Subject: Power module for our 30 kW motor drive

Hello,

We build three-phase inverters for pump and conveyor motors of about 30 kW. We need a power module for the switching stage: six IGBT switches, each with its diode, and a temperature signal. We expect to buy 100,000 a year. Our fitters change failed modules on site with a screwdriver. They can't solder there, and they mustn't be able to put the circuit board on the wrong way round.

The DC link runs at up to 800 V, with switching spikes to 1000 V. Each phase carries peaks of 130 A. The circuit must withstand 2500 V AC to the earthed heat sink for one minute. The sink takes away 600 W from the module, and its surface then reaches 90 °C. Everything sits in a closed, dry cabinet.

The sink has two M4 threads, 39.5 mm apart, and these are the only fixing points. Our drivers are set to 2 N·m. The board is 1.6 mm thick and lies parallel to the sink, over the module. Its routing is finished, and the pin table is attached: 54 connection points, eight each for plus, minus and the three phases, two for each switch's gate drive (±15 V), and two for temperature. They lie in a field of 69.66 x 50.6 mm, in steps of 3.65 and 3.2 mm within each group. The middle of the field is 0.75 mm to one side of the middle between the screws, along their line. Each point can still become a plated hole or a flat land, and we can drill locating holes where you want them.

Please stay within 95 x 65 mm on the sink and 30 mm above it, board included but screw heads not. Everything you supply for one module should weigh no more than 170 g.

The maker is a power-electronics assembly shop. It has no etching line, and its moulds can't have hot tips.

Regards,
Purchasing, drives division

## Design

**Fifty-four connections and two screws**

The site repair settles the layout. A module with 54 soldered pins can't be changed with a screwdriver. Press-fit pins avoid the solder, but all 54 would have to be pulled from the board together. I therefore make every connection a spring that presses on a flat land. The two M4 screws clamp sink, module, board and a pressure lid in one stack, so they make the electrical and thermal contacts together.

At 2 N·m each screw pulls about 2 / (0.2 x 0.004) = 2500 N, so the stack carries 5 kN. At 130 A, eight points share each power terminal at 16 A a spring.

A 3 mm copper baseplate over 82 x 59 mm would weigh 130 g and use most of the 170 g. I leave it out. The ceramic substrate then lies on the sink's paste directly, and the housing has to press it down over its whole area.

**The spring**

A coil spring is the obvious choice. Eight turns of 0.5 mm wire at 2 mm diameter are 50 mm long, which gives 8.5 mΩ in the same alloy. A folded strip is shorter and thicker in section. Mine is beryllium copper, 2.05 x 0.17 mm, with four runs between a round foot and an arched head. About 28 mm of it carries current, at roughly 2.8 mΩ before plating. At 16 A that is 0.7 W, against 2.2 W for the coil. It is blanked, folded on a multi-slide and silver plated.

The head stands 0.9 mm above the housing, and the board pushes it flush. With 0.4 mm of preload the spring is compressed 1.3 mm, and I estimate 3 N. The farthest upright is 2.2 mm from the line of force, so the stress is 3 x 2.2 / (2.05 x 0.17² / 6) = 670 MPa, against a yield of 750 MPa. Inside the 0.6 mm folds, curvature makes it about 740 MPa. That leaves almost nothing for extra travel, so the housing's top face stops the board. If the folds take a set in test, the strip must be longer and wider.

Each spring has its own shaft. The shaft is longer than its mouth, and the 1 mm ledge between them holds the top run down. The spring can't fall out, and its foot already presses on the copper when gel is poured. Shafts 3.85 mm long on a 3.65 mm pitch would cut into each other if they faced the same way. I turn the two columns of each power group back to back, which leaves 0.85 mm between the shafts.

**From chip to sink**

Spikes of 1000 V call for 1200 V chips, and I buy 150 A ones. At 65 W for each IGBT and 18 W for each diode, six pairs lose 498 W.

The insulator is alumina, 0.38 mm thick. Under an IGBT of 12.5 x 11.3 mm the heat flow is 0.46 W/mm², which costs about 7 K across the ceramic without counting spread. Aluminium nitride would save a few kelvin that I don't need.

Copper 0.3 mm thick is bonded to both faces, because copper on one face only would bow the plate as it cools from the furnace. The shop can't etch, so a single blanked sheet goes on top and its gaps, 0.8 mm or wider, are routed after bonding. This leaves five power islands, three gate tracks and five small lands. All upper switches and diodes sit on the plus island, and each phase island carries its lower pair. Every chip is soldered collector or cathode down.

The U island is tight where two necks beside a screw hole have 1.25 mm² together. At 130 A they lose about 0.07 W/mm². The V island is loaded harder: five of its upper IGBT's eight wires send 81 A through a strip of 2.1 x 0.3 mm, which loses about 0.11 W/mm². Both figures are far less than a chip puts into its copper.

Aluminium wires join the chip tops to the copper beside them: eight of 0.4 mm on an IGBT, six on a diode, and one of 0.3 mm on each gate. An emitter wire at 16 A carries about 130 A/mm² over a 5.9 mm loop, so its middle runs about 10 K above its ends (J²ρL²/8k). The diode wires run hotter: 22 A each over 6.3 mm gives about 20 K. A bought PTC chip bridges two lands for the temperature signal.

**Pressing on ceramic without cracking it**

If the housing's rim reached the sink, the screws would clamp plastic to metal and leave the substrate loose. The rim therefore ends 0.3 mm above the sink. Inside, 21 fingers come down to one level, the top copper. They offer about 340 mm², so 5 kN gives a mean of 15 MPa. The screw tubes stop 0.4 mm above the ceramic, in rings of silicone, and bear nothing.

The housing is moulded in glass-filled PBT, V0 grade. Without a hot tip the sprue has to be cut off, so it sits in a shallow dimple on top and is drilled away below the board's plane. Blind slots lengthen the surface paths between terminals. Thirty-four further shafts stay empty.

Two crowns round the screw bores centre the board, and a peg in one corner lets it on one way only.

Screw heads straight on the board would load it at two spots and bring earthed metal close to its tracks. The lid prevents both. Its rim, two rings and 30 pins press the board, and its sleeves surround the screws through the board and into the crowns. It is moulded in PPS-GF40 round a 1.21 mm steel plate. The washers bear on the steel itself. The plate lies midway in the 3.6 mm floor so that both skins are alike and don't bow it. In that position it adds only about half to the floor's bending stiffness.

**Gel and the order of work**

1. Bond copper to both faces of the ceramic, then rout the top sheet and plate both.
2. Solder chips and sensor, then bond the 90 wires.
3. Drop the springs into the upturned housing.
4. Dispense silicone adhesive into the rebate and on the tube feet. Lay in the substrate and clamp it against the springs' 50 N or so (54 x 3 x 0.4 / 1.3) until the adhesive cures.
5. Pour silicone gel under vacuum through two 6 mm holes, with five vents.

The gel stands 4 mm above the sink and the highest wire reaches 2.6 mm. The guides round the springs end at 3 mm. They clear the wires and dip 1 mm into the gel, so no two springs face each other through air inside the module.

**Check against the brief**

- Size: met. Module and lid are 82 x 59 mm, and the stack is 16 + 1.6 + 7 = 24.6 mm high, within 95 x 65 and 30 mm.
- Mass: met by estimate, at 140 to 150 g with the lid.
- Screws, pin table, board direction: met. The screw passages are at least 4.5 mm wide and 39.5 mm apart, the 54 heads fill 69.66 x 50.6 mm, and a board drilled for crowns and peg can't go on turned.
- Site change: met, with two screws and fresh paste.
- 1000 V spikes: met on chip rating. The 0.8 mm copper gaps under gel are to be tested.
- 130 A: met on chip rating. Heating of springs and contacts is to be tested.
- Heat: 498 W against 600 W, met by estimate. At an estimated 0.33 K/W an IGBT runs 21 K above the sink, at 111 °C. That is to be tested.
- 2500 V: to be tested, on every module. The live copper ends 3 mm from the earthed screws, and the surface path there to the back copper is 2.5 + 0.38 + 1.7 = 4.6 mm. At the outer edge that path is only 1.3 + 0.38 + 0.5 = 2.2 mm. Silicone covers the live side, but all three are short. At the screws the pin table leaves little room for more, so a failure there means asking the buyer to move points. At the edge a larger ceramic would still fit the size limit if the test fails.
- No etching, no hot tips: met.
- 100,000 a year: not shown. The routing time for each substrate has to be worked out.

There are other weak spots. Fingers beside the screws may see up to 28 MPa, enough to make hot PBT creep, so I ask for DIN 6796 conical washers under the screw heads. How much force they keep as it creeps is to be tested; too little means larger fingers. The 3 N contact force is low for a power contact, and could be 2.5 N if head and foot slide freely. Should the contacts run hot, a wider strip adds force at the same stress. The lower switches' gate returns share some copper with the load current, so switching at 130 A is to be tested. The sensor has functional insulation only, so the board must treat its signal as live, which the buyer has yet to confirm.

design.py (build123d, millimetres) builds the pieces and their assembly, and ends with product, the parts list, where each made piece names the folder of its shop programs. Its other words: joins: how the copies of a body hold; order: each copy with the way it comes from, and how far; stands: false if it is held, hung or bolted down; mounted: what a wall, door or bench holds; beside: lies by the product; part_of: the larger machine; in_place: wound, tied or threaded where it sits; yearly: how many are made in a year; spec: the ratings, loads, sizes and flows of such a product; tools: tool points with their payload.

FILE: design.py
"""Spring-contact IGBT sixpack, 1200 V 150 A, without baseplate; its pressure lid lies beside it, underside up."""
from functools import cache
from math import cos, radians, sin

from build123d import *


UP = (Align.CENTER, Align.CENTER, Align.MIN)
LENGTH, WIDTH, HEIGHT, MIDDLE = 82, 59, 16, -0.75
SCREW_PITCH, SCREW_HOLE = 39.5, 4.5  # M4 clearance, ISO 273 medium
SCREW_PAIR = [(-SCREW_PITCH / 2, 0), (SCREW_PITCH / 2, 0)]
SCREWS = [(MIDDLE + x, y) for x, y in SCREW_PAIR]

PITCH_X, PITCH_Y, EDGE_X, EDGE_Y, BACK_Y = 3.65, 3.2, 34.83, 25.3, 22.1
PHASES = [(-21.23, -15.7, 2, 4), (-0.7, -15.02, 2, 4), (17.17, -15.39, 2, 4)]
PLUS = [(-EDGE_X, -EDGE_Y, 2, 3), (-21.23, -EDGE_Y, 2, 1)]
MINUS = [(-EDGE_X, BACK_Y, 2, 2), (-20.33, BACK_Y, 2, 2)]
GATES = [(-EDGE_X, 3.1), (-3.68, EDGE_Y), (-3.26, -1), (11.72, EDGE_Y), (EDGE_X, -EDGE_Y), (27.13, EDGE_Y)]
EMITTERS = [(-EDGE_X, 6.3), (-20.33, 18.9), (-3.26, 2.2), (-3.68, BACK_Y), (EDGE_X, -6.4), (11.72, BACK_Y)]
SENSE = [(EDGE_X, 6.4), (EDGE_X, 15.7)]
EMPTY = [(-EDGE_X, -15.7, 2, 1), (-EDGE_X, -9.5, 2, 2), (-EDGE_X, 9.5, 2, 1), (PITCH_X - EDGE_X, 6.3, 1, 1),
         (-21.23, -BACK_Y, 2, 1), (-20.33, 15.7, 1, 1), (-13.8, 8.7, 2, 2), (-3.26 - PITCH_X, -1, 1, 2),
         (-0.7, -EDGE_Y, 1, 1), (4, BACK_Y, 1, 2), (13.2, 3.9, 1, 1), (17.9, -EDGE_Y, 1, 1), (19.4, BACK_Y, 1, 2),
         (27.13, -EDGE_Y, 1, 2), (27.13, BACK_Y, 1, 1), (EDGE_X, -3.2, 1, 3), (EDGE_X, 18.9, 1, 3)]


def spots(groups):
    return [(x + i * PITCH_X, y + j * PITCH_Y) for x, y, columns, rows in groups for i in range(columns) for j in range(rows)]


# Springs stand back to back: those in line with a power group's first column are turned round
TURNED = [x for x, *_ in PHASES + PLUS + MINUS]
CONTACTS = [Pos(x, y) * Rot(Z=180 * (x in TURNED)) for x, y in spots(PHASES + PLUS + MINUS) + GATES + EMITTERS + SENSE]

# Substrate: a sheet of copper bonded directly to each face of alumina
COPPER, CERAMIC, CERAMIC_L, CERAMIC_W, CERAMIC_HOLE = 0.3, 0.38, 79, 56, 5
MARGIN, COPPER_HOLE, COPPER_R, GAP, MOAT = 1.3, 10, 0.5, 0.8, 1.5  # GAP parts the islands, MOAT runs round the sensor's lands
BACK_MARGIN, BACK_HOLE = 0.5, 8.4
CERAMIC_TOP = COPPER + CERAMIC
COPPER_TOP = CERAMIC_TOP + COPPER
LEFT, RIGHT, BACK = MIDDLE - CERAMIC_L / 2 + MARGIN, MIDDLE + CERAMIC_L / 2 - MARGIN, CERAMIC_W / 2 - MARGIN
# Islands, tracks and lands are one sheet until it is bonded; their gaps are then routed, not etched
PLUS_OUTLINE = [(LEFT, -BACK), (29.6, -BACK), (29.6, -23.3), (RIGHT, -23.3), (RIGHT, -11.1), (24, -11.1), (24, -18.2),
                (20, -22.2), (15.4, -22.2), (15.4, -9.3), (5.6, -9.3), (5.6, -17.4), (-2.5, -17.4), (-2.5, -6),
                (-15.8, -6), (-15.8, -22.2), (-20.4, -22.2), (-26.9, -15.7), (-26.9, -4.5), (LEFT, -4.5)]
MINUS_OUTLINE = [(LEFT, 17.8), (32.5, 17.8), (32.5, 19.7), (RIGHT, 19.7), (RIGHT, 23.3), (24.9, 23.3), (24.9, BACK),
                 (13.9, BACK), (13.9, 23.3), (1.1, 23.3), (1.1, BACK), (-1.5, BACK), (-1.5, 23.3), (-14.3, 23.3),
                 (-14.3, BACK), (LEFT, BACK)]
U_OUTLINE = [(-20, -21.4), (-16.6, -21.4), (-16.6, -5.9), (-15.9, -5.2), (-13.8, -5.2), (-13.8, -2.3), (-8.9, -2.3),
             (-8.9, 5.1), (-13.5, 5.1), (-13.5, 17), (LEFT, 17), (LEFT, 5.1), (-31.7, 5.1), (-31.7, 1.1), (LEFT, 1.1),
             (LEFT, -3.7), (-26.8, -3.7), (-26.1, -4.4), (-26.1, -15.3)]
V_OUTLINE = [(-1.7, -16.6), (4.8, -16.6), (4.8, -8.5), (15.4, -8.5), (15.4, 5.1), (9.5, 5.1), (9.5, 17), (-12.7, 17),
             (-12.7, 5.9), (-8.1, 5.9), (-8.1, -3.1), (-13, -3.1), (-13, -5.2), (-1.7, -5.2)]
W_OUTLINE = [(16.2, -21.4), (19.6, -21.4), (23.2, -17.8), (23.2, -10.3), (RIGHT, -10.3), (RIGHT, 2.3), (32.5, 2.3),
             (32.5, 17), (10.3, 17), (10.3, 5.9), (16.2, 5.9)]
TRACK_L, PAD_L, TRACK_W = 11.2, 6.4, 2.4
SENSOR_AT, SENSOR_SIZE, SENSOR_GAP = (35.2, 11), (1.6, 3.2, 1), 1.6
TRACKS = [Pos(x, EDGE_Y, CERAMIC_TOP) for x in (-7.9, 7.5, 31.3)]  # lower gates
PADS = [Pos(x, y, CERAMIC_TOP) for x, (_, y) in zip((-35.7, -1.3, 33.6), GATES[::2])]  # upper gates
PADS += [Pos(*SENSOR_AT, CERAMIC_TOP) * Rot(Z=turn) * Pos((PAD_L + SENSOR_GAP) / 2, 0) for turn in (-90, 90)]

# Chips of the fourth trench generation, each with its solder layer, and bond wires
IGBT_SIZE, DIODE_SIZE, CHIP, METAL, GUARD, GATE_PAD = (12.5, 11.3), (8, 9), 0.2, 0.02, 0.5, 1.2
GATE_AT = tuple((side - GATE_PAD) / 2 - GUARD for side in IGBT_SIZE)
CHIP_TOP = COPPER_TOP + CHIP + METAL
WIRE, GATE_WIRE, BOND, BOND_DEPTH, LOOP, LOOP_ANGLE, LOOP_R = 0.4, 0.3, 0.6, 0.02, 1, 45, 0.6
EMITTER_BONDS, ANODE_BONDS, LONG_BONDS, SHORT_BONDS = (-2.7, 2.3, 8), (-1.9, 1.9, 8), (0, 9.5), (0, 7)
EVEN, PARTED, WIDE, CLOSE = (0.45, 0.9, 4), (1.8, 0.85, 4), (0.55, 1.1, 3), (0.43, 0.85, 3)  # first wire, pitch, wires a side
# Upper and lower switch of U, V and W: x, y, heading of the wires, their row, turn of the chip, heading of its gate wire
IGBTS = [(-32.9, -11.15, 0, EVEN, 90, 90), (-20.2, 11, 90, PARTED, 0, 76), (-9.15, -12.05, 90, EVEN, 0, 66),
         (2.75, 11, 90, EVEN, 0, 90), (30.7, -17.2, 90, EVEN, 180, -30), (25.85, 11, 90, EVEN, 0, 90)]
DIODES = [(-10.9, -22.3, 155, CLOSE, 90), (-31.8, 12, 90, WIDE, 90), (10.5, -13.7, 90, WIDE, 90),
          (-8.3, 11.4, 90, WIDE, 0), (10.5, -22.3, 25, CLOSE, 90), (14.8, 11.4, 90, WIDE, 0)]
LONG_GATES, SHORT_GATES = (0, 1, 3, 5), (2, 4)
GEL_TOP = 4

# Housing; its rim stays clear of the heat sink, so that the screws always press the substrate
RIM_Z, CORNER_R, EDGE_R, DRAFT, PIN_DRAFT = 0.3, 1.5, 0.4, 1.5, 0.5
TOP = Plane.XY.offset(HEIGHT)
MOUTH, SLOT_Z = (2.95, 2.45), 11
SLOTS = [(-26.2, -15.8, 2.1, 21.6), (10, -10.5, 2.1, 12.5), (28, -6, 2.1, 8.4), (-4.8, -9.8, 1.8, 12.7),
         (-25.75, 23.7, 4.4, 5.2), (-17, 13.6, 1.8, 7.6), (-10, 5.3, 9.8, 2.1)]  # x, y, length, width
FILLERS, FILLER_D = [(6, 15.9), (31.2, -15.3)], 6
VENTS, VENT_D = [(-33, 15.8), (-33, -1.6), (-33, -12.6), (-21.2, -18.9), (27.1, 15.8)], 2
DIMPLE_AT, DIMPLE_D, DIMPLE_DEPTH, SCAR_D, SCAR_DEPTH = (3.8, 0), 7, 0.3, 3, 0.6
PEG_AT, PEG_D, PEG_H = (-39.3, 27.2), 2.4, 4.2
BORE, CROWN_D, CROWN_H, TEETH, SCALLOP_R, SCALLOP_DEPTH, RIB_R = 6.7, 8.5, 2.4, 8, 1.1, 0.9, (0.7, 0.35)
LEAD_IN, LEAD_IN_ANGLE = 0.4, 35  # in each crown and on each sleeve of the lid
# Inside of the housing
WALL, DECK, INSIDE_R, SLOT_WALL, GLUE_GAP, GLUE_BED = 2.4, 2.4, 0.6, 1.2, 0.2, 0.4
ROOM, REBATE = (LENGTH - 2 * WALL, WIDTH - 2 * WALL), (CERAMIC_L + 2 * GLUE_GAP, CERAMIC_W + 2 * GLUE_GAP)
SHAFT, GUIDE, GUIDE_Z, THROAT_DRAFT = (3.85, 2.35), (5.8, 4.7), 3, 4  # the guides dip into the gel and end above the wires
EMPTY_SHAFT, EMPTY_GUIDE = (2.8, 2.35), (6, 4.7)
TUBE_D, TUBE_FOOT_D, TUBE_HOLE, BORE_FLOOR, RIB_Z = 10.6, 8, 4.6, 6.2, 5
# Fingers all end on the copper and share the screws' load; ribs tie them together and end above the gel: x, y, length, width
FINGERS = [(-27.8, -1.4, 7.8, 3.2), (-26.8, 3.2, 8.8, 3.4), (-24.7, -4.8, 2.2, 4.8), (-28.2, 5.8, 2.4, 3.2),
           (-13, -0.6, 7.6, 2.8), (-13.6, 3.4, 8.8, 2.8), (-15.7, -3, 3.2, 3.2), (-6, 5.1, 3.6, 2.8),
           (10.4, -2.9, 9.9, 3.2), (9.5, 1.5, 12.8, 3), (27, 2.3, 10.4, 3.2), (27, -2.3, 10.4, 3.2), (28.2, -6.6, 9.2, 2.8),
           (-26.9, -21.7, 3, 7.8), (-0.4, -20.2, 10, 3), (22.5, -24.4, 5, 2.2),
           (-26.9, 22.8, 3, 5.6), (-8.3, 21.7, 5.4, 2.6), (0.4, 21.6, 3, 2.8), (15.8, 22, 3, 3.2), (22.4, 22.9, 3, 5)]
RIBS = [(-26.3, -11, 1.4, 17), (-27.7, 15, 1.4, 25), (-2, 12, 1.4, 17), (1.1, -18, 1.4, 3), (24.3, 15.2, 1.4, 24.4),
        (24, -20, 1.4, 8)]
DECK_Z = HEIGHT - DECK

# Contact spring, 3 N and 20 A: sizes to the middle of the strip, from the head's axis. Meander and foot
STRIP, STRIP_W, HEAD_W, FOOT_W, STROKE, PRELOAD = 0.17, 2.05, 1.8, 1.2, 0.9, 0.4
HEAD_R, FOOT_R, FOLD_R, REACH, NECK, TAIL, TOE = 1.1, 1.15, 0.6, 2.2, 0.8, 0.2, 30
LIMBS, HEAD_L, FOOT_L = (2.8, 2.8, 1.8), 6.6, 1.5  # the uprights between the four runs; the narrow ends, along the strip
SHAFT_SHIFT, RUN = (REACH - FOOT_R) / 2, FOOT_R + REACH - 2 * FOLD_R
LEDGE_Z = HEIGHT + STROKE - HEAD_R - NECK - FOLD_R
LEG = LEDGE_Z - COPPER_TOP - STRIP - FOOT_R - 7 * FOLD_R - sum(LIMBS)
SPRING_START = Vector(0, STRIP / 2 + FOOT_R) + Vector(TAIL, -FOOT_R).rotate(Axis.Z, TOE)
# From the foot's tip to the head's tip: straight length, turn, radius
SPRING_MOVES = [(TAIL, -90 - TOE, FOOT_R), (LEG, -90, FOLD_R), (RUN, 90, FOLD_R), (LIMBS[0], 90, FOLD_R),
                (RUN, -90, FOLD_R), (LIMBS[1], -90, FOLD_R), (RUN, 90, FOLD_R), (LIMBS[2], 90, FOLD_R),
                (RUN + HEAD_R - FOOT_R, -90, FOLD_R), (NECK, -180, HEAD_R), (TAIL, 0, 0)]

# Pressure lid, as it lies
LID_AT, LID_H, LID_FLOOR, LID_WALL, LID_CORNER, LID_DRAFT = Pos(-100, -68), 7, 3.6, 1.8, 7, 1
RIM_PITCH, NOTCHES, GUSSETS = 11, (6, 4), (5, 3)  # counts on a long and a short side
NOTCH, NOTCH_BACKING, GUSSET_L, GUSSET_T = (3.6, 2.2), (5.6, 1.2), 4, 1.2
RING_D, RING_BORE, SLEEVE_D, SLEEVE_BORE, SLEEVE_TOP, PIN_D = 12, 9.6, 6.3, 4.7, 12, 2.4  # the bore narrows to SCREW_HOLE
ROOT_RIBS, ROOT_RIB, ROOT_RIB_TOP = 12, (2.2, 0.8), 5.2
PINS = [(35, 23.5), (35, 3.7), (35, -3.7), (35, -23.5), (27, 23.5), (27, -23.5), (19, 13.5), (19, 6.7), (17.5, 24),
        (19, -23.5), (14, -3.6), (13.5, -23.5), (4.5, -23.5), (0, 24.5), (1, 13), (1, 6.5), (0.5, -11.5), (-3, -23.5),
        (-5.5, -0.5), (-13, -10), (-17, -23.5), (-19, -17), (-19, 23.5), (-19, 13.5), (-19, 6.7), (-32.5, -23.5),
        (-32.5, -7.5), (-32.5, 7.5), (-32.5, 16.5), (-32.5, 23.5)]
EJECTOR_D, EJECTOR_DEPTH = 4.8, 0.1
EJECTORS = [(35, 19.5), (35, -19.5), (30.5, 0), (15, 20), (15.5, -20), (10, 9), (10, -9), (0, 20), (0.5, -20), (-10, 0),
            (-14.5, 20), (-14.5, -20), (-26, 11), (-26, -11), (-35.5, 4.5), (-35.5, -4.5), (-35.5, 20), (-35.5, -20)]
ROUNDELS, ROUNDEL_D, ROUNDEL_DEPTH = [(28, 16, 3), (28, 9, 3), (-32, -13.5, 1.2)], 6, 0.2  # x, y, diameter of the middle
# Steel spreader, midway between two like skins that join through its key holes; bare at the screw seats and mould rests
SPREADER_L, SPREADER_W, SPREADER_T, SPREADER_R, KEY_D, SEAT_D, REST_D = 75, 52, 1.21, 5, 4, 10, 2.5
SKIN = (LID_FLOOR - SPREADER_T) / 2
KEYS = [(x, y) for x in (-25, 0, 25) for y in (-15.5, 15.5)]
RESTS = [(x, y) for x in (-34, 0, 34) for y in (-21, 21)]


def trail(start, heading, moves):
    """Straights and arcs in the XZ plane."""
    at, way = Vector(start), Vector(cos(radians(heading)), sin(radians(heading)))
    with BuildLine() as path:
        for straight, turn, radius in moves:
            at = Line(at, at + way * straight) @ 1
            if turn:
                at, way = JernArc(at, way, radius, turn) @ 1, way.rotate(Axis.Z, turn)
    return Plane.XZ * path.wire()


def drafted(size, root, tip, angle=PIN_DRAFT):
    """A round (one size) or oblong (two sizes) post that narrows from the height of its root to that of its tip."""
    plane = Plane((0, 0, root), x_dir=(1, 0, 0), z_dir=(0, 0, tip - root))
    with BuildPart() as post:
        with BuildSketch(plane):
            Rectangle(*size) if isinstance(size, tuple) else Circle(size / 2)
        extrude(amount=abs(tip - root))
        draft(post.faces().sort_by(Axis.Z)[1:-1], plane, angle)
    return post.part


@cache
def make_housing():
    with BuildPart() as crown:
        add(drafted(CROWN_D, 0, CROWN_H, DRAFT))
        with PolarLocations(CROWN_D / 2 - RIB_R[1], TEETH, 180 / TEETH):
            Cone(*RIB_R, CROWN_H, align=UP)
        with Locations((0, 0, CROWN_H - SCALLOP_DEPTH + SCALLOP_R)), PolarLocations(BORE / 2, TEETH):
            Cylinder(SCALLOP_R, BORE / 2, rotation=(0, 90, 0), mode=Mode.SUBTRACT)
    with BuildPart() as room:
        add(drafted(ROOM, RIM_Z, DECK_Z))
        fillet(room.edges().sort_by(Axis.Z)[4:], INSIDE_R)
    with BuildPart() as housing:
        # Shell, with a rebate for the ceramic
        with BuildSketch(Plane((MIDDLE, 0, RIM_Z))):
            RectangleRounded(LENGTH, WIDTH, CORNER_R)
        extrude(amount=HEIGHT - RIM_Z, taper=DRAFT)
        fillet(housing.edges().group_by(Axis.Z)[-1], EDGE_R)
        with Locations((MIDDLE, 0)):
            add(room.part, mode=Mode.SUBTRACT)
            Box(*REBATE, CERAMIC_TOP + GLUE_BED, align=UP, mode=Mode.SUBTRACT)
        # Slot walls, ribs, and the fingers that press the substrate, cut back round the screws
        for blocks, wall, end in ((SLOTS, SLOT_WALL, SLOT_Z - SLOT_WALL), (RIBS, 0, RIB_Z), (FINGERS, 0, COPPER_TOP)):
            add([Pos(x, y) * drafted((length + 2 * wall, width + 2 * wall), DECK_Z, end) for x, y, length, width in blocks])
        # Screw tubes, whose feet end in their seals and bear no load; crowns and peg locate the user's board
        with Locations(SCREWS):
            add(drafted(TUBE_D, COPPER_TOP, GUIDE_Z), mode=Mode.SUBTRACT)
            add(drafted(TUBE_D, DECK_Z, GUIDE_Z))
            add(drafted(TUBE_FOOT_D, GUIDE_Z, CERAMIC_TOP + GLUE_BED))
            add(Pos(0, 0, HEIGHT) * crown.part)
        with Locations(PEG_AT):
            add(drafted(PEG_D, HEIGHT, HEIGHT + PEG_H, DRAFT))
        fillet(housing.edges().sort_by(Axis.Z)[-1], PEG_D / 3)
        # Each spring has a shaft of its own, longer than its mouth: the step between them is the ledge that holds it down
        for places, size, shift, end in ((spots(EMPTY), EMPTY_GUIDE, 0, SLOT_Z - SLOT_WALL), (CONTACTS, GUIDE, SHAFT_SHIFT, GUIDE_Z)):
            with Locations(places):
                add(Pos(shift, 0) * drafted(size, LEDGE_Z, end))
        for places, size, shift, end in ((spots(EMPTY), EMPTY_SHAFT, 0, CERAMIC_TOP), (CONTACTS, SHAFT, SHAFT_SHIFT, GUIDE_Z)):
            with Locations(places):
                add(Pos(shift, 0) * drafted(size, end, LEDGE_Z), mode=Mode.SUBTRACT)
                add(drafted(MOUTH, HEIGHT, LEDGE_Z, THROAT_DRAFT), mode=Mode.SUBTRACT)
        # Screw bores, creepage slots, filling holes, vents and the gate's dimple
        with Locations(SCREWS):
            add(drafted(BORE, HEIGHT + CROWN_H, BORE_FLOOR), mode=Mode.SUBTRACT)
            add(drafted(BORE + 2 * LEAD_IN, HEIGHT + CROWN_H, HEIGHT, LEAD_IN_ANGLE), mode=Mode.SUBTRACT)
            add(drafted(TUBE_HOLE, BORE_FLOOR, CERAMIC_TOP), mode=Mode.SUBTRACT)
        for x, y, length, width in SLOTS:
            with Locations((x, y)):
                add(drafted((length, width), HEIGHT, SLOT_Z, DRAFT), mode=Mode.SUBTRACT)
        for places, d in ((FILLERS, FILLER_D), (VENTS, VENT_D)):
            with Locations(places):
                add(drafted(d, HEIGHT, DECK_Z), mode=Mode.SUBTRACT)
        with Locations((*DIMPLE_AT, HEIGHT)):
            CounterBoreHole(SCAR_D / 2, DIMPLE_D / 2, DIMPLE_DEPTH, SCAR_DEPTH)
    return housing.part


def make_contact_spring():
    """As fitted: the top run bears under the ledge, which preloads the foot on its copper."""
    path = trail(SPRING_START, 180 + TOE, SPRING_MOVES)
    heel, shoulder = FOOT_L / path.length, 1 - HEAD_L / path.length
    with BuildPart() as spring:
        for start, end, width in ((0, heel, FOOT_W), (heel, shoulder, STRIP_W), (shoulder, 1, HEAD_W)):
            with BuildSketch(Plane(path @ start, x_dir=(0, 1, 0), z_dir=path % start)):
                Rectangle(width, STRIP)
            sweep(path=path.trim(start, end))
    return spring.part


def make_ceramic():
    with BuildPart() as ceramic:
        with Locations((MIDDLE, 0)):
            Box(CERAMIC_L, CERAMIC_W, CERAMIC, align=UP)
        with Locations(SCREWS):
            Hole(CERAMIC_HOLE / 2)
    return ceramic.part


def make_adhesive():
    """The elastic bead in which the ceramic's edge is bedded; the fingers keep the screws' load off it."""
    with BuildPart() as bead:
        with BuildSketch(Plane((MIDDLE, 0, COPPER))):
            Rectangle(*REBATE)
            RectangleRounded(*ROOM, INSIDE_R, mode=Mode.SUBTRACT)
        extrude(amount=CERAMIC + GLUE_BED)
        with Locations((MIDDLE, 0, COPPER)):
            Box(CERAMIC_L, CERAMIC_W, CERAMIC, align=UP, mode=Mode.SUBTRACT)
    return bead.part


def make_tube_seal():
    """A ring of the same adhesive under a screw tube's foot: with the gel it covers the ceramic from its hole to the live copper."""
    with BuildPart() as seal:
        Cylinder(TUBE_FOOT_D / 2, GLUE_BED, align=UP)
        Hole(CERAMIC_HOLE / 2)
    return seal.part


def corners(length, width):
    return [(-length / 2, -width / 2), (length / 2, -width / 2), (length / 2, width / 2), (-length / 2, width / 2)]


BACK_OUTLINE = [(MIDDLE + x, y) for x, y in corners(CERAMIC_L - 2 * BACK_MARGIN, CERAMIC_W - 2 * BACK_MARGIN)]


def foil(outline, holes=(), d=COPPER_HOLE, window=None):
    with BuildPart() as copper:
        with BuildSketch() as sketch:
            Polygon(*outline, align=None)
            for hole in holes:
                with Locations(hole):
                    Circle(d / 2, mode=Mode.SUBTRACT)
            fillet(sketch.face().outer_wire().vertices(), COPPER_R)
            if window:
                with Locations((window.X, window.Y)):
                    RectangleRounded(PAD_L + 2 * GAP, TRACK_W + 2 * GAP, COPPER_R + GAP, mode=Mode.SUBTRACT)
        extrude(amount=COPPER)
    return copper.part


def make_back_copper():
    return foil(BACK_OUTLINE, SCREWS, BACK_HOLE)


def make_plus_island():
    return foil(PLUS_OUTLINE)


def make_minus_island():
    return foil(MINUS_OUTLINE)


def make_u_island():
    return foil(U_OUTLINE, SCREWS[:1])


def make_v_island():
    return foil(V_OUTLINE, SCREWS[1:], window=PADS[1].position)


def make_w_island():
    return foil(W_OUTLINE, SCREWS[1:])


def make_gate_track():
    return foil(corners(TRACK_L, TRACK_W))


def make_signal_land():
    return foil(corners(PAD_L, TRACK_W))


def make_igbt():
    """Collector underneath; emitter metal on top, with the gate in one corner."""
    with BuildPart() as chip:
        Box(*IGBT_SIZE, CHIP, align=UP)
        with BuildSketch(Plane.XY.offset(CHIP)):
            Rectangle(*(side - 2 * GUARD for side in IGBT_SIZE))
            with Locations(GATE_AT):
                Rectangle(GATE_PAD + GUARD, GATE_PAD + GUARD, mode=Mode.SUBTRACT)
                Rectangle(GATE_PAD, GATE_PAD)
        extrude(amount=METAL)
    return chip.part


def make_diode():
    """Cathode underneath, anode metal on top."""
    with BuildPart() as chip:
        Box(*DIODE_SIZE, CHIP, align=UP)
        with BuildSketch(Plane.XY.offset(CHIP)):
            Rectangle(*(side - 2 * GUARD for side in DIODE_SIZE))
        extrude(amount=METAL)
    return chip.part


def make_sensor():
    with BuildPart() as sensor:
        Box(*SENSOR_SIZE, align=UP)
    return sensor.part


def wire_moves(bonds):
    """A flat foot at each bond and a loop between them; the last loop comes down from the chip to the copper."""
    moves, angle = [], radians(LOOP_ANGLE)
    for here, there in zip(bonds, bonds[1:]):
        fall = LOOP + (CHIP + METAL) * (there == bonds[-1])
        up, down = ((height - 2 * LOOP_R * (1 - cos(angle))) / sin(angle) for height in (LOOP, fall))
        level = there - here - BOND - 4 * LOOP_R * sin(angle) - (up + down) * cos(angle)
        moves += [(straight, way * LOOP_ANGLE, LOOP_R) for straight, way in ((BOND, 1), (up, -1), (level, -1), (down, 1))]
    return moves + [(BOND, 0, 0)]


def wire_start(bonds, d):
    return bonds[0] - BOND / 2, d / 2 - BOND_DEPTH


def bond_wire(bonds, d, square):
    path = trail(wire_start(bonds, d), 0, wire_moves(bonds))
    with BuildPart() as wire:
        with BuildSketch(Plane(path @ 0, x_dir=(0, 0, 1), z_dir=(1, 0, 0))):
            Rectangle(d, d) if square else Circle(d / 2)
        sweep(path=path)
    return wire.part


def make_emitter_wire(square=False):
    return bond_wire(EMITTER_BONDS, WIRE, square)


def make_anode_wire(square=False):
    return bond_wire(ANODE_BONDS, WIRE, square)


def make_long_gate_wire(square=False):
    return bond_wire(LONG_BONDS, GATE_WIRE, square)


def make_short_gate_wire(square=False):
    return bond_wire(SHORT_BONDS, GATE_WIRE, square)


def wire_row(x, y, heading, row):
    first, pitch, count = row
    return [Pos(x, y, CHIP_TOP) * Rot(Z=heading) * Pos(0, side * (first + k * pitch)) for side in (-1, 1) for k in range(count)]


ON_CERAMIC = Pos(0, 0, CERAMIC_TOP)
IGBT_PLACES = [Pos(x, y, COPPER_TOP) * Rot(Z=turn) for x, y, _, _, turn, _ in IGBTS]
GATE_PLACES = [place * Pos(*GATE_AT, CHIP + METAL) * Rot(Z=heading - turn) for place, (*_, turn, heading) in zip(IGBT_PLACES, IGBTS)]
WIRE_PLACES = {make_emitter_wire: [place for chip in IGBTS for place in wire_row(*chip[:4])],
               make_anode_wire: [place for chip in DIODES for place in wire_row(*chip[:4])],
               make_long_gate_wire: [GATE_PLACES[k] for k in LONG_GATES],
               make_short_gate_wire: [GATE_PLACES[k] for k in SHORT_GATES]}
# What is left of the top sheet, then all that stands in the gel, and where
PATTERN = {**{make: [ON_CERAMIC] for make in (make_plus_island, make_minus_island, make_u_island, make_v_island, make_w_island)},
           make_gate_track: TRACKS, make_signal_land: PADS}
PLACES = {**PATTERN, make_igbt: IGBT_PLACES,
          make_diode: [Pos(x, y, COPPER_TOP) * Rot(Z=turn) for x, y, *_, turn in DIODES],
          make_sensor: [Pos(*SENSOR_AT, COPPER_TOP)], make_tube_seal: [Pos(x, y, CERAMIC_TOP) for x, y in SCREWS],
          make_contact_spring: [Pos(Z=COPPER_TOP) * place for place in CONTACTS], **WIRE_PLACES}


def copies(make, **how):
    piece = make(**how)
    return [place * piece for place in PLACES[make]]


def make_gel():
    potted = [make_housing(), make_adhesive(), *(copy for make in PLACES if make not in WIRE_PLACES for copy in copies(make))]
    potted += [copy for make in WIRE_PLACES for copy in copies(make, square=True)]  # the wires' channels are square
    with BuildPart() as gel:
        with BuildSketch(Plane((MIDDLE, 0, CERAMIC_TOP))):
            Rectangle(CERAMIC_L, CERAMIC_W)
            with Locations(SCREW_PAIR):
                Circle((SCREW_HOLE + TUBE_FOOT_D) / 4, mode=Mode.SUBTRACT)
        extrude(amount=GEL_TOP - CERAMIC_TOP)
        add(potted, mode=Mode.SUBTRACT, clean=False)
    return gel.part


def round_rim(along, across):
    """Places at even steps on the lid's four edges, each with its y pointing inward."""
    sides = ((0, WIDTH, along), (90, LENGTH, across), (180, WIDTH, along), (270, LENGTH, across))
    return [Rot(Z=turn) * Pos((k - (count - 1) / 2) * RIM_PITCH, -size / 2) for turn, size, count in sides for k in range(count)]


def make_spreader():
    with BuildPart() as spreader:
        with BuildSketch():
            RectangleRounded(SPREADER_L, SPREADER_W, SPREADER_R)
            for places, d in ((SCREW_PAIR, SLEEVE_BORE), (KEYS, KEY_D)):
                with Locations(places):
                    Circle(d / 2, mode=Mode.SUBTRACT)
        extrude(amount=SPREADER_T)
    return spreader.part


def tray(inset, floor):
    """The lid's outline, with one corner cut off to clear the peg, drafted from the rim down to a floor."""
    with BuildPart() as body:
        with BuildSketch(Plane((0, 0, LID_H), x_dir=(1, 0, 0), z_dir=(0, 0, -1))) as outline:
            Rectangle(LENGTH - 2 * inset, WIDTH - 2 * inset)
            chamfer(outline.vertices().sort_by_distance(PEG_AT)[0], LID_CORNER - inset / 2)
            fillet(outline.vertices(), CORNER_R / 2)
        extrude(amount=LID_H - floor, taper=LID_DRAFT)
    return body.part


def make_lid():
    with BuildPart() as gusset:
        with BuildSketch(Plane.YZ):
            Polygon((LID_WALL / 2, LID_FLOOR), (LID_WALL + GUSSET_L, LID_FLOOR), (LID_WALL / 2, LID_H - EDGE_R), align=None)
        extrude(amount=GUSSET_T / 2, both=True)
    with BuildPart() as lid:
        # Tray with a notched rim and gussets
        add(tray(0, 0))
        add(tray(LID_WALL, LID_FLOOR), mode=Mode.SUBTRACT)
        with BuildSketch(Plane.XY.offset(LID_FLOOR)), Locations(EJECTORS):
            Circle(EJECTOR_D / 2)
        extrude(amount=-EJECTOR_DEPTH, mode=Mode.SUBTRACT)
        for x, y, middle in ROUNDELS:
            with BuildSketch(Plane((x, y, LID_FLOOR))):
                Circle(ROUNDEL_D / 2)
                Circle(middle / 2, mode=Mode.SUBTRACT)
            extrude(amount=-ROUNDEL_DEPTH, mode=Mode.SUBTRACT)
        with Locations(round_rim(*NOTCHES)):
            add(Pos(0, LID_WALL) * drafted(NOTCH_BACKING, LID_FLOOR, LID_H, LID_DRAFT))
            add(drafted(NOTCH, 0, LID_H, LID_DRAFT), mode=Mode.SUBTRACT)
        with Locations(round_rim(*GUSSETS)):
            add(gusset.part)
        # Pins and rings press the board; the sleeves pass through it into the crowns
        with Locations(PINS):
            add(drafted(PIN_D, LID_FLOOR - EJECTOR_DEPTH, LID_H, 2 * LID_DRAFT))
        with Locations(SCREW_PAIR):
            add(drafted(RING_D, LID_FLOOR, LID_H, LID_DRAFT))
            add(drafted(RING_BORE, LID_H, LID_FLOOR, LID_DRAFT), mode=Mode.SUBTRACT)
            add(drafted(SLEEVE_D, LID_FLOOR, SLEEVE_TOP))
            with PolarLocations((SLEEVE_D + RING_BORE) / 4, ROOT_RIBS):
                add(drafted(ROOT_RIB, LID_FLOOR, ROOT_RIB_TOP, LID_DRAFT))
        chamfer(lid.edges().group_by(Axis.Z)[-1], LEAD_IN)
        # Screw bores, and the openings in the outer skin
        for places, d, root, tip in ((SCREW_PAIR, SLEEVE_BORE, SKIN + SPREADER_T, SLEEVE_TOP),
                                     (SCREW_PAIR, SEAT_D, 0, SKIN + SPREADER_T), (RESTS, REST_D, 0, SKIN)):
            with Locations(places):
                add(drafted(d, root, tip), mode=Mode.SUBTRACT)
        add(Pos(Z=SKIN) * make_spreader(), mode=Mode.SUBTRACT)
    return lid.part


if __name__ == "__main__":
    assembly = Compound(children=[
        Location() * make_housing(),  # Housing-1
        Location() * make_back_copper(),  # Back copper-1
        Pos(0, 0, COPPER) * make_ceramic(),  # Ceramic-1
        *copies(make_plus_island),  # Plus island
        *copies(make_minus_island),  # Minus island
        *copies(make_u_island),  # U island
        *copies(make_v_island),  # V island
        *copies(make_w_island),  # W island
        *copies(make_gate_track),  # Gate track
        *copies(make_signal_land),  # Signal land
        *copies(make_igbt),  # IGBT
        *copies(make_diode),  # Diode
        *copies(make_sensor),  # Sensor
        *copies(make_emitter_wire),  # Emitter wire
        *copies(make_anode_wire),  # Anode wire
        *copies(make_long_gate_wire),  # Long gate wire
        *copies(make_short_gate_wire),  # Short gate wire
        *copies(make_contact_spring),  # Contact spring
        Location() * make_adhesive(),  # Adhesive-1
        *copies(make_tube_seal),  # Tube seal
        Location() * make_gel(),  # Gel-1
        LID_AT * make_lid(),  # Lid-1
        LID_AT * Pos(Z=SKIN) * make_spreader(),  # Spreader-1
    ])


def names(piece, count):
    return [f"{piece}-{k + 1}" for k in range(count)]


ISLANDS = [f"{net} island-1" for net in ("Plus", "Minus", "U", "V", "W")]
TOP_COPPER = ISLANDS + names("Gate track", len(TRACKS)) + names("Signal land", len(PADS))
# Each switch: the island under its chips, and the one that their wires go to
SWITCHES = [pair for phase in ISLANDS[2:] for pair in ((ISLANDS[0], phase), (phase, ISLANDS[1]))]
GATE_WAYS = [("Long gate wire-1", "Signal land-1"), ("Long gate wire-2", "Gate track-1"), ("Short gate wire-1", "Signal land-2"),
             ("Long gate wire-3", "Gate track-2"), ("Short gate wire-2", "Signal land-3"), ("Long gate wire-4", "Gate track-3")]
# Each wire, with the chip and the copper to which it is welded ultrasonically
WIRES = [(wire, f"{chip}-{k // count + 1}", SWITCHES[k // count][1])
         for kind, chip, count in (("Emitter wire", "IGBT", 2 * EVEN[2]), ("Anode wire", "Diode", 2 * WIDE[2]))
         for k, wire in enumerate(names(kind, len(SWITCHES) * count))]
WIRES += [(wire, f"IGBT-{k + 1}", land) for k, (wire, land) in enumerate(GATE_WAYS)]
SPRINGS, SEALS = names("Contact spring", len(CONTACTS)), ["Adhesive-1", *names("Tube seal", len(SCREWS))]
# Wires and solder take on films a few microns thick: aluminium above, nickel then silver below; a chip is one solid
CHIP_FACES = {"material": "silicon, aluminium top metal, nickel-silver back metal", "finish": "aluminium"}


def made(material, finish, *pieces, **more):
    return {piece: {"folder": piece.lower().replace(" ", "_"), "material": material, "finish": finish, **more} for piece in pieces}


product = {
    "name": "IGBT sixpack power module",
    "yearly": 100000,
    "part_of": "three-phase motor inverter",
    "pieces": {
        **made("PBT-GF30 V0", "#f1ede6 plastic", "Housing"),
        **made("ceramic Al2O3", "white ceramic", "Ceramic"),
        **made("copper ETP", "gold", "Back copper", "Plus island", "Minus island", "U island", "V island", "W island",
               "Gate track", "Signal land"),
        **made("aluminium 1350", "aluminium", "Emitter wire", "Anode wire", "Long gate wire", "Short gate wire"),
        # Mill-hardened C17510, 750 MPa and 30 MS/m, under its family's name
        **made("beryllium copper", "#d9caa4 silver", "Contact spring", flexible=True),
        **made("silicone", "grey rubber", "Adhesive", "Tube seal"),  # a self-bonding silicone adhesive
        **made("silicone gel", "clear", "Gel"),
        **made("PPS-GF40", "black plastic", "Lid"),
        **made("steel DC01", "zinc steel", "Spreader"),
        "IGBT": {"bought": "trench IGBT chip 1200 V 150 A, 12.5 x 11.3, 65 W", **CHIP_FACES, "grams": 0.16},
        "Diode": {"bought": "freewheeling diode chip 1200 V 150 A, 8 x 9, 18 W", **CHIP_FACES, "grams": 0.08},
        "Sensor": {"bought": "PTC temperature sensor chip 1000 ohm, 3.2 x 1.6", "finish": "black", "grams": 0.02},
    },
    "joins": [*[[copper, "Ceramic-1", "braze"] for copper in ["Back copper-1", *TOP_COPPER]],
              *[[f"{chip}-{k + 1}", island, "solder"] for chip in ("IGBT", "Diode") for k, (island, _) in enumerate(SWITCHES)],
              ["Sensor-1", "Signal land-4", "solder"], ["Sensor-1", "Signal land-5", "solder"],
              *[[wire, end, "weld"] for wire, *ends in WIRES for end in ends],
              *[[seal, side, "glue"] for seal in SEALS for side in ("Housing-1", "Ceramic-1")],
              ["Gel-1", "Housing-1", "glue"],  # the gel only clings, and to all that it covers
              ["Lid-1", "Spreader-1", "overmould"]],
    "order": [{"group": "bonded", "steps": [
                  {"put": ["Back copper-1"]},
                  {"put": ["Ceramic-1"], "from": [0, 0, 1], "travel": 10},
                  {"put": TOP_COPPER, "from": [0, 0, 1], "travel": 10}]},  # still one sheet
              {"group": "substrate", "steps": [
                  {"put": ["@bonded"]},
                  {"put": [*names("IGBT", len(IGBTS)), *names("Diode", len(DIODES)), "Sensor-1"], "from": [0, 0, 1], "travel": 10},
                  *[{"put": [wire for wire, *_ in WIRES[k::2]], "from": [0, 0, 1], "travel": 10} for k in (0, 1)]]},
              {"put": ["Housing-1"]},
              *[{"put": [spring], "from": [0, 0, -1], "travel": 20} for spring in SPRINGS],
              {"put": SEALS, "in_place": "poured"},
              # Two pins through the screw holes align the substrate, and a clamp holds it on the fingers until the adhesive has cured
              {"put": ["@substrate"], "from": [0, 0, -1], "travel": 10},
              {"put": ["Gel-1"], "in_place": "poured"},
              {"group": "lid", "steps": [{"put": ["Spreader-1"]}, {"put": ["Lid-1"], "from": [0, 0, 1], "travel": 15}]},
              {"put": ["@lid"], "from": [0, 0, 1], "travel": 25}],
    "stands": False,
    "mounted": ["Back copper-1"],  # it alone lies on the heat sink
    "beside": ["Lid-1", "Spreader-1"],
    # volts: blocking; amps: nominal, each switch; hz: the motor's; ka: the diodes' 10 ms surge; watts_lost: estimated at 30 kW
    "spec": {"volts": 1200, "amps": 150, "hz": 50, "ka": 0.9, "watts_lost": 500, "cooling": "heat sink", "ip": 0,
             "grams": 140,
             "loads": [{"on": "Housing-1", "newtons": 5000, "way": [0, 0, -1]}],  # two M4 screws at 2 to 2.5 N m, on DIN 6796 conical washers
             "mates": [["Housing-1", f"holes {SCREW_PITCH}"], ["Back copper-1", "flat cooling face"], ["Housing-1", "board contact field"]],
             "swap": {"pull": [0, 0, 1], "grip": "Housing-1", "release": "two M4 screws", "live": False, "tools": True}},
}
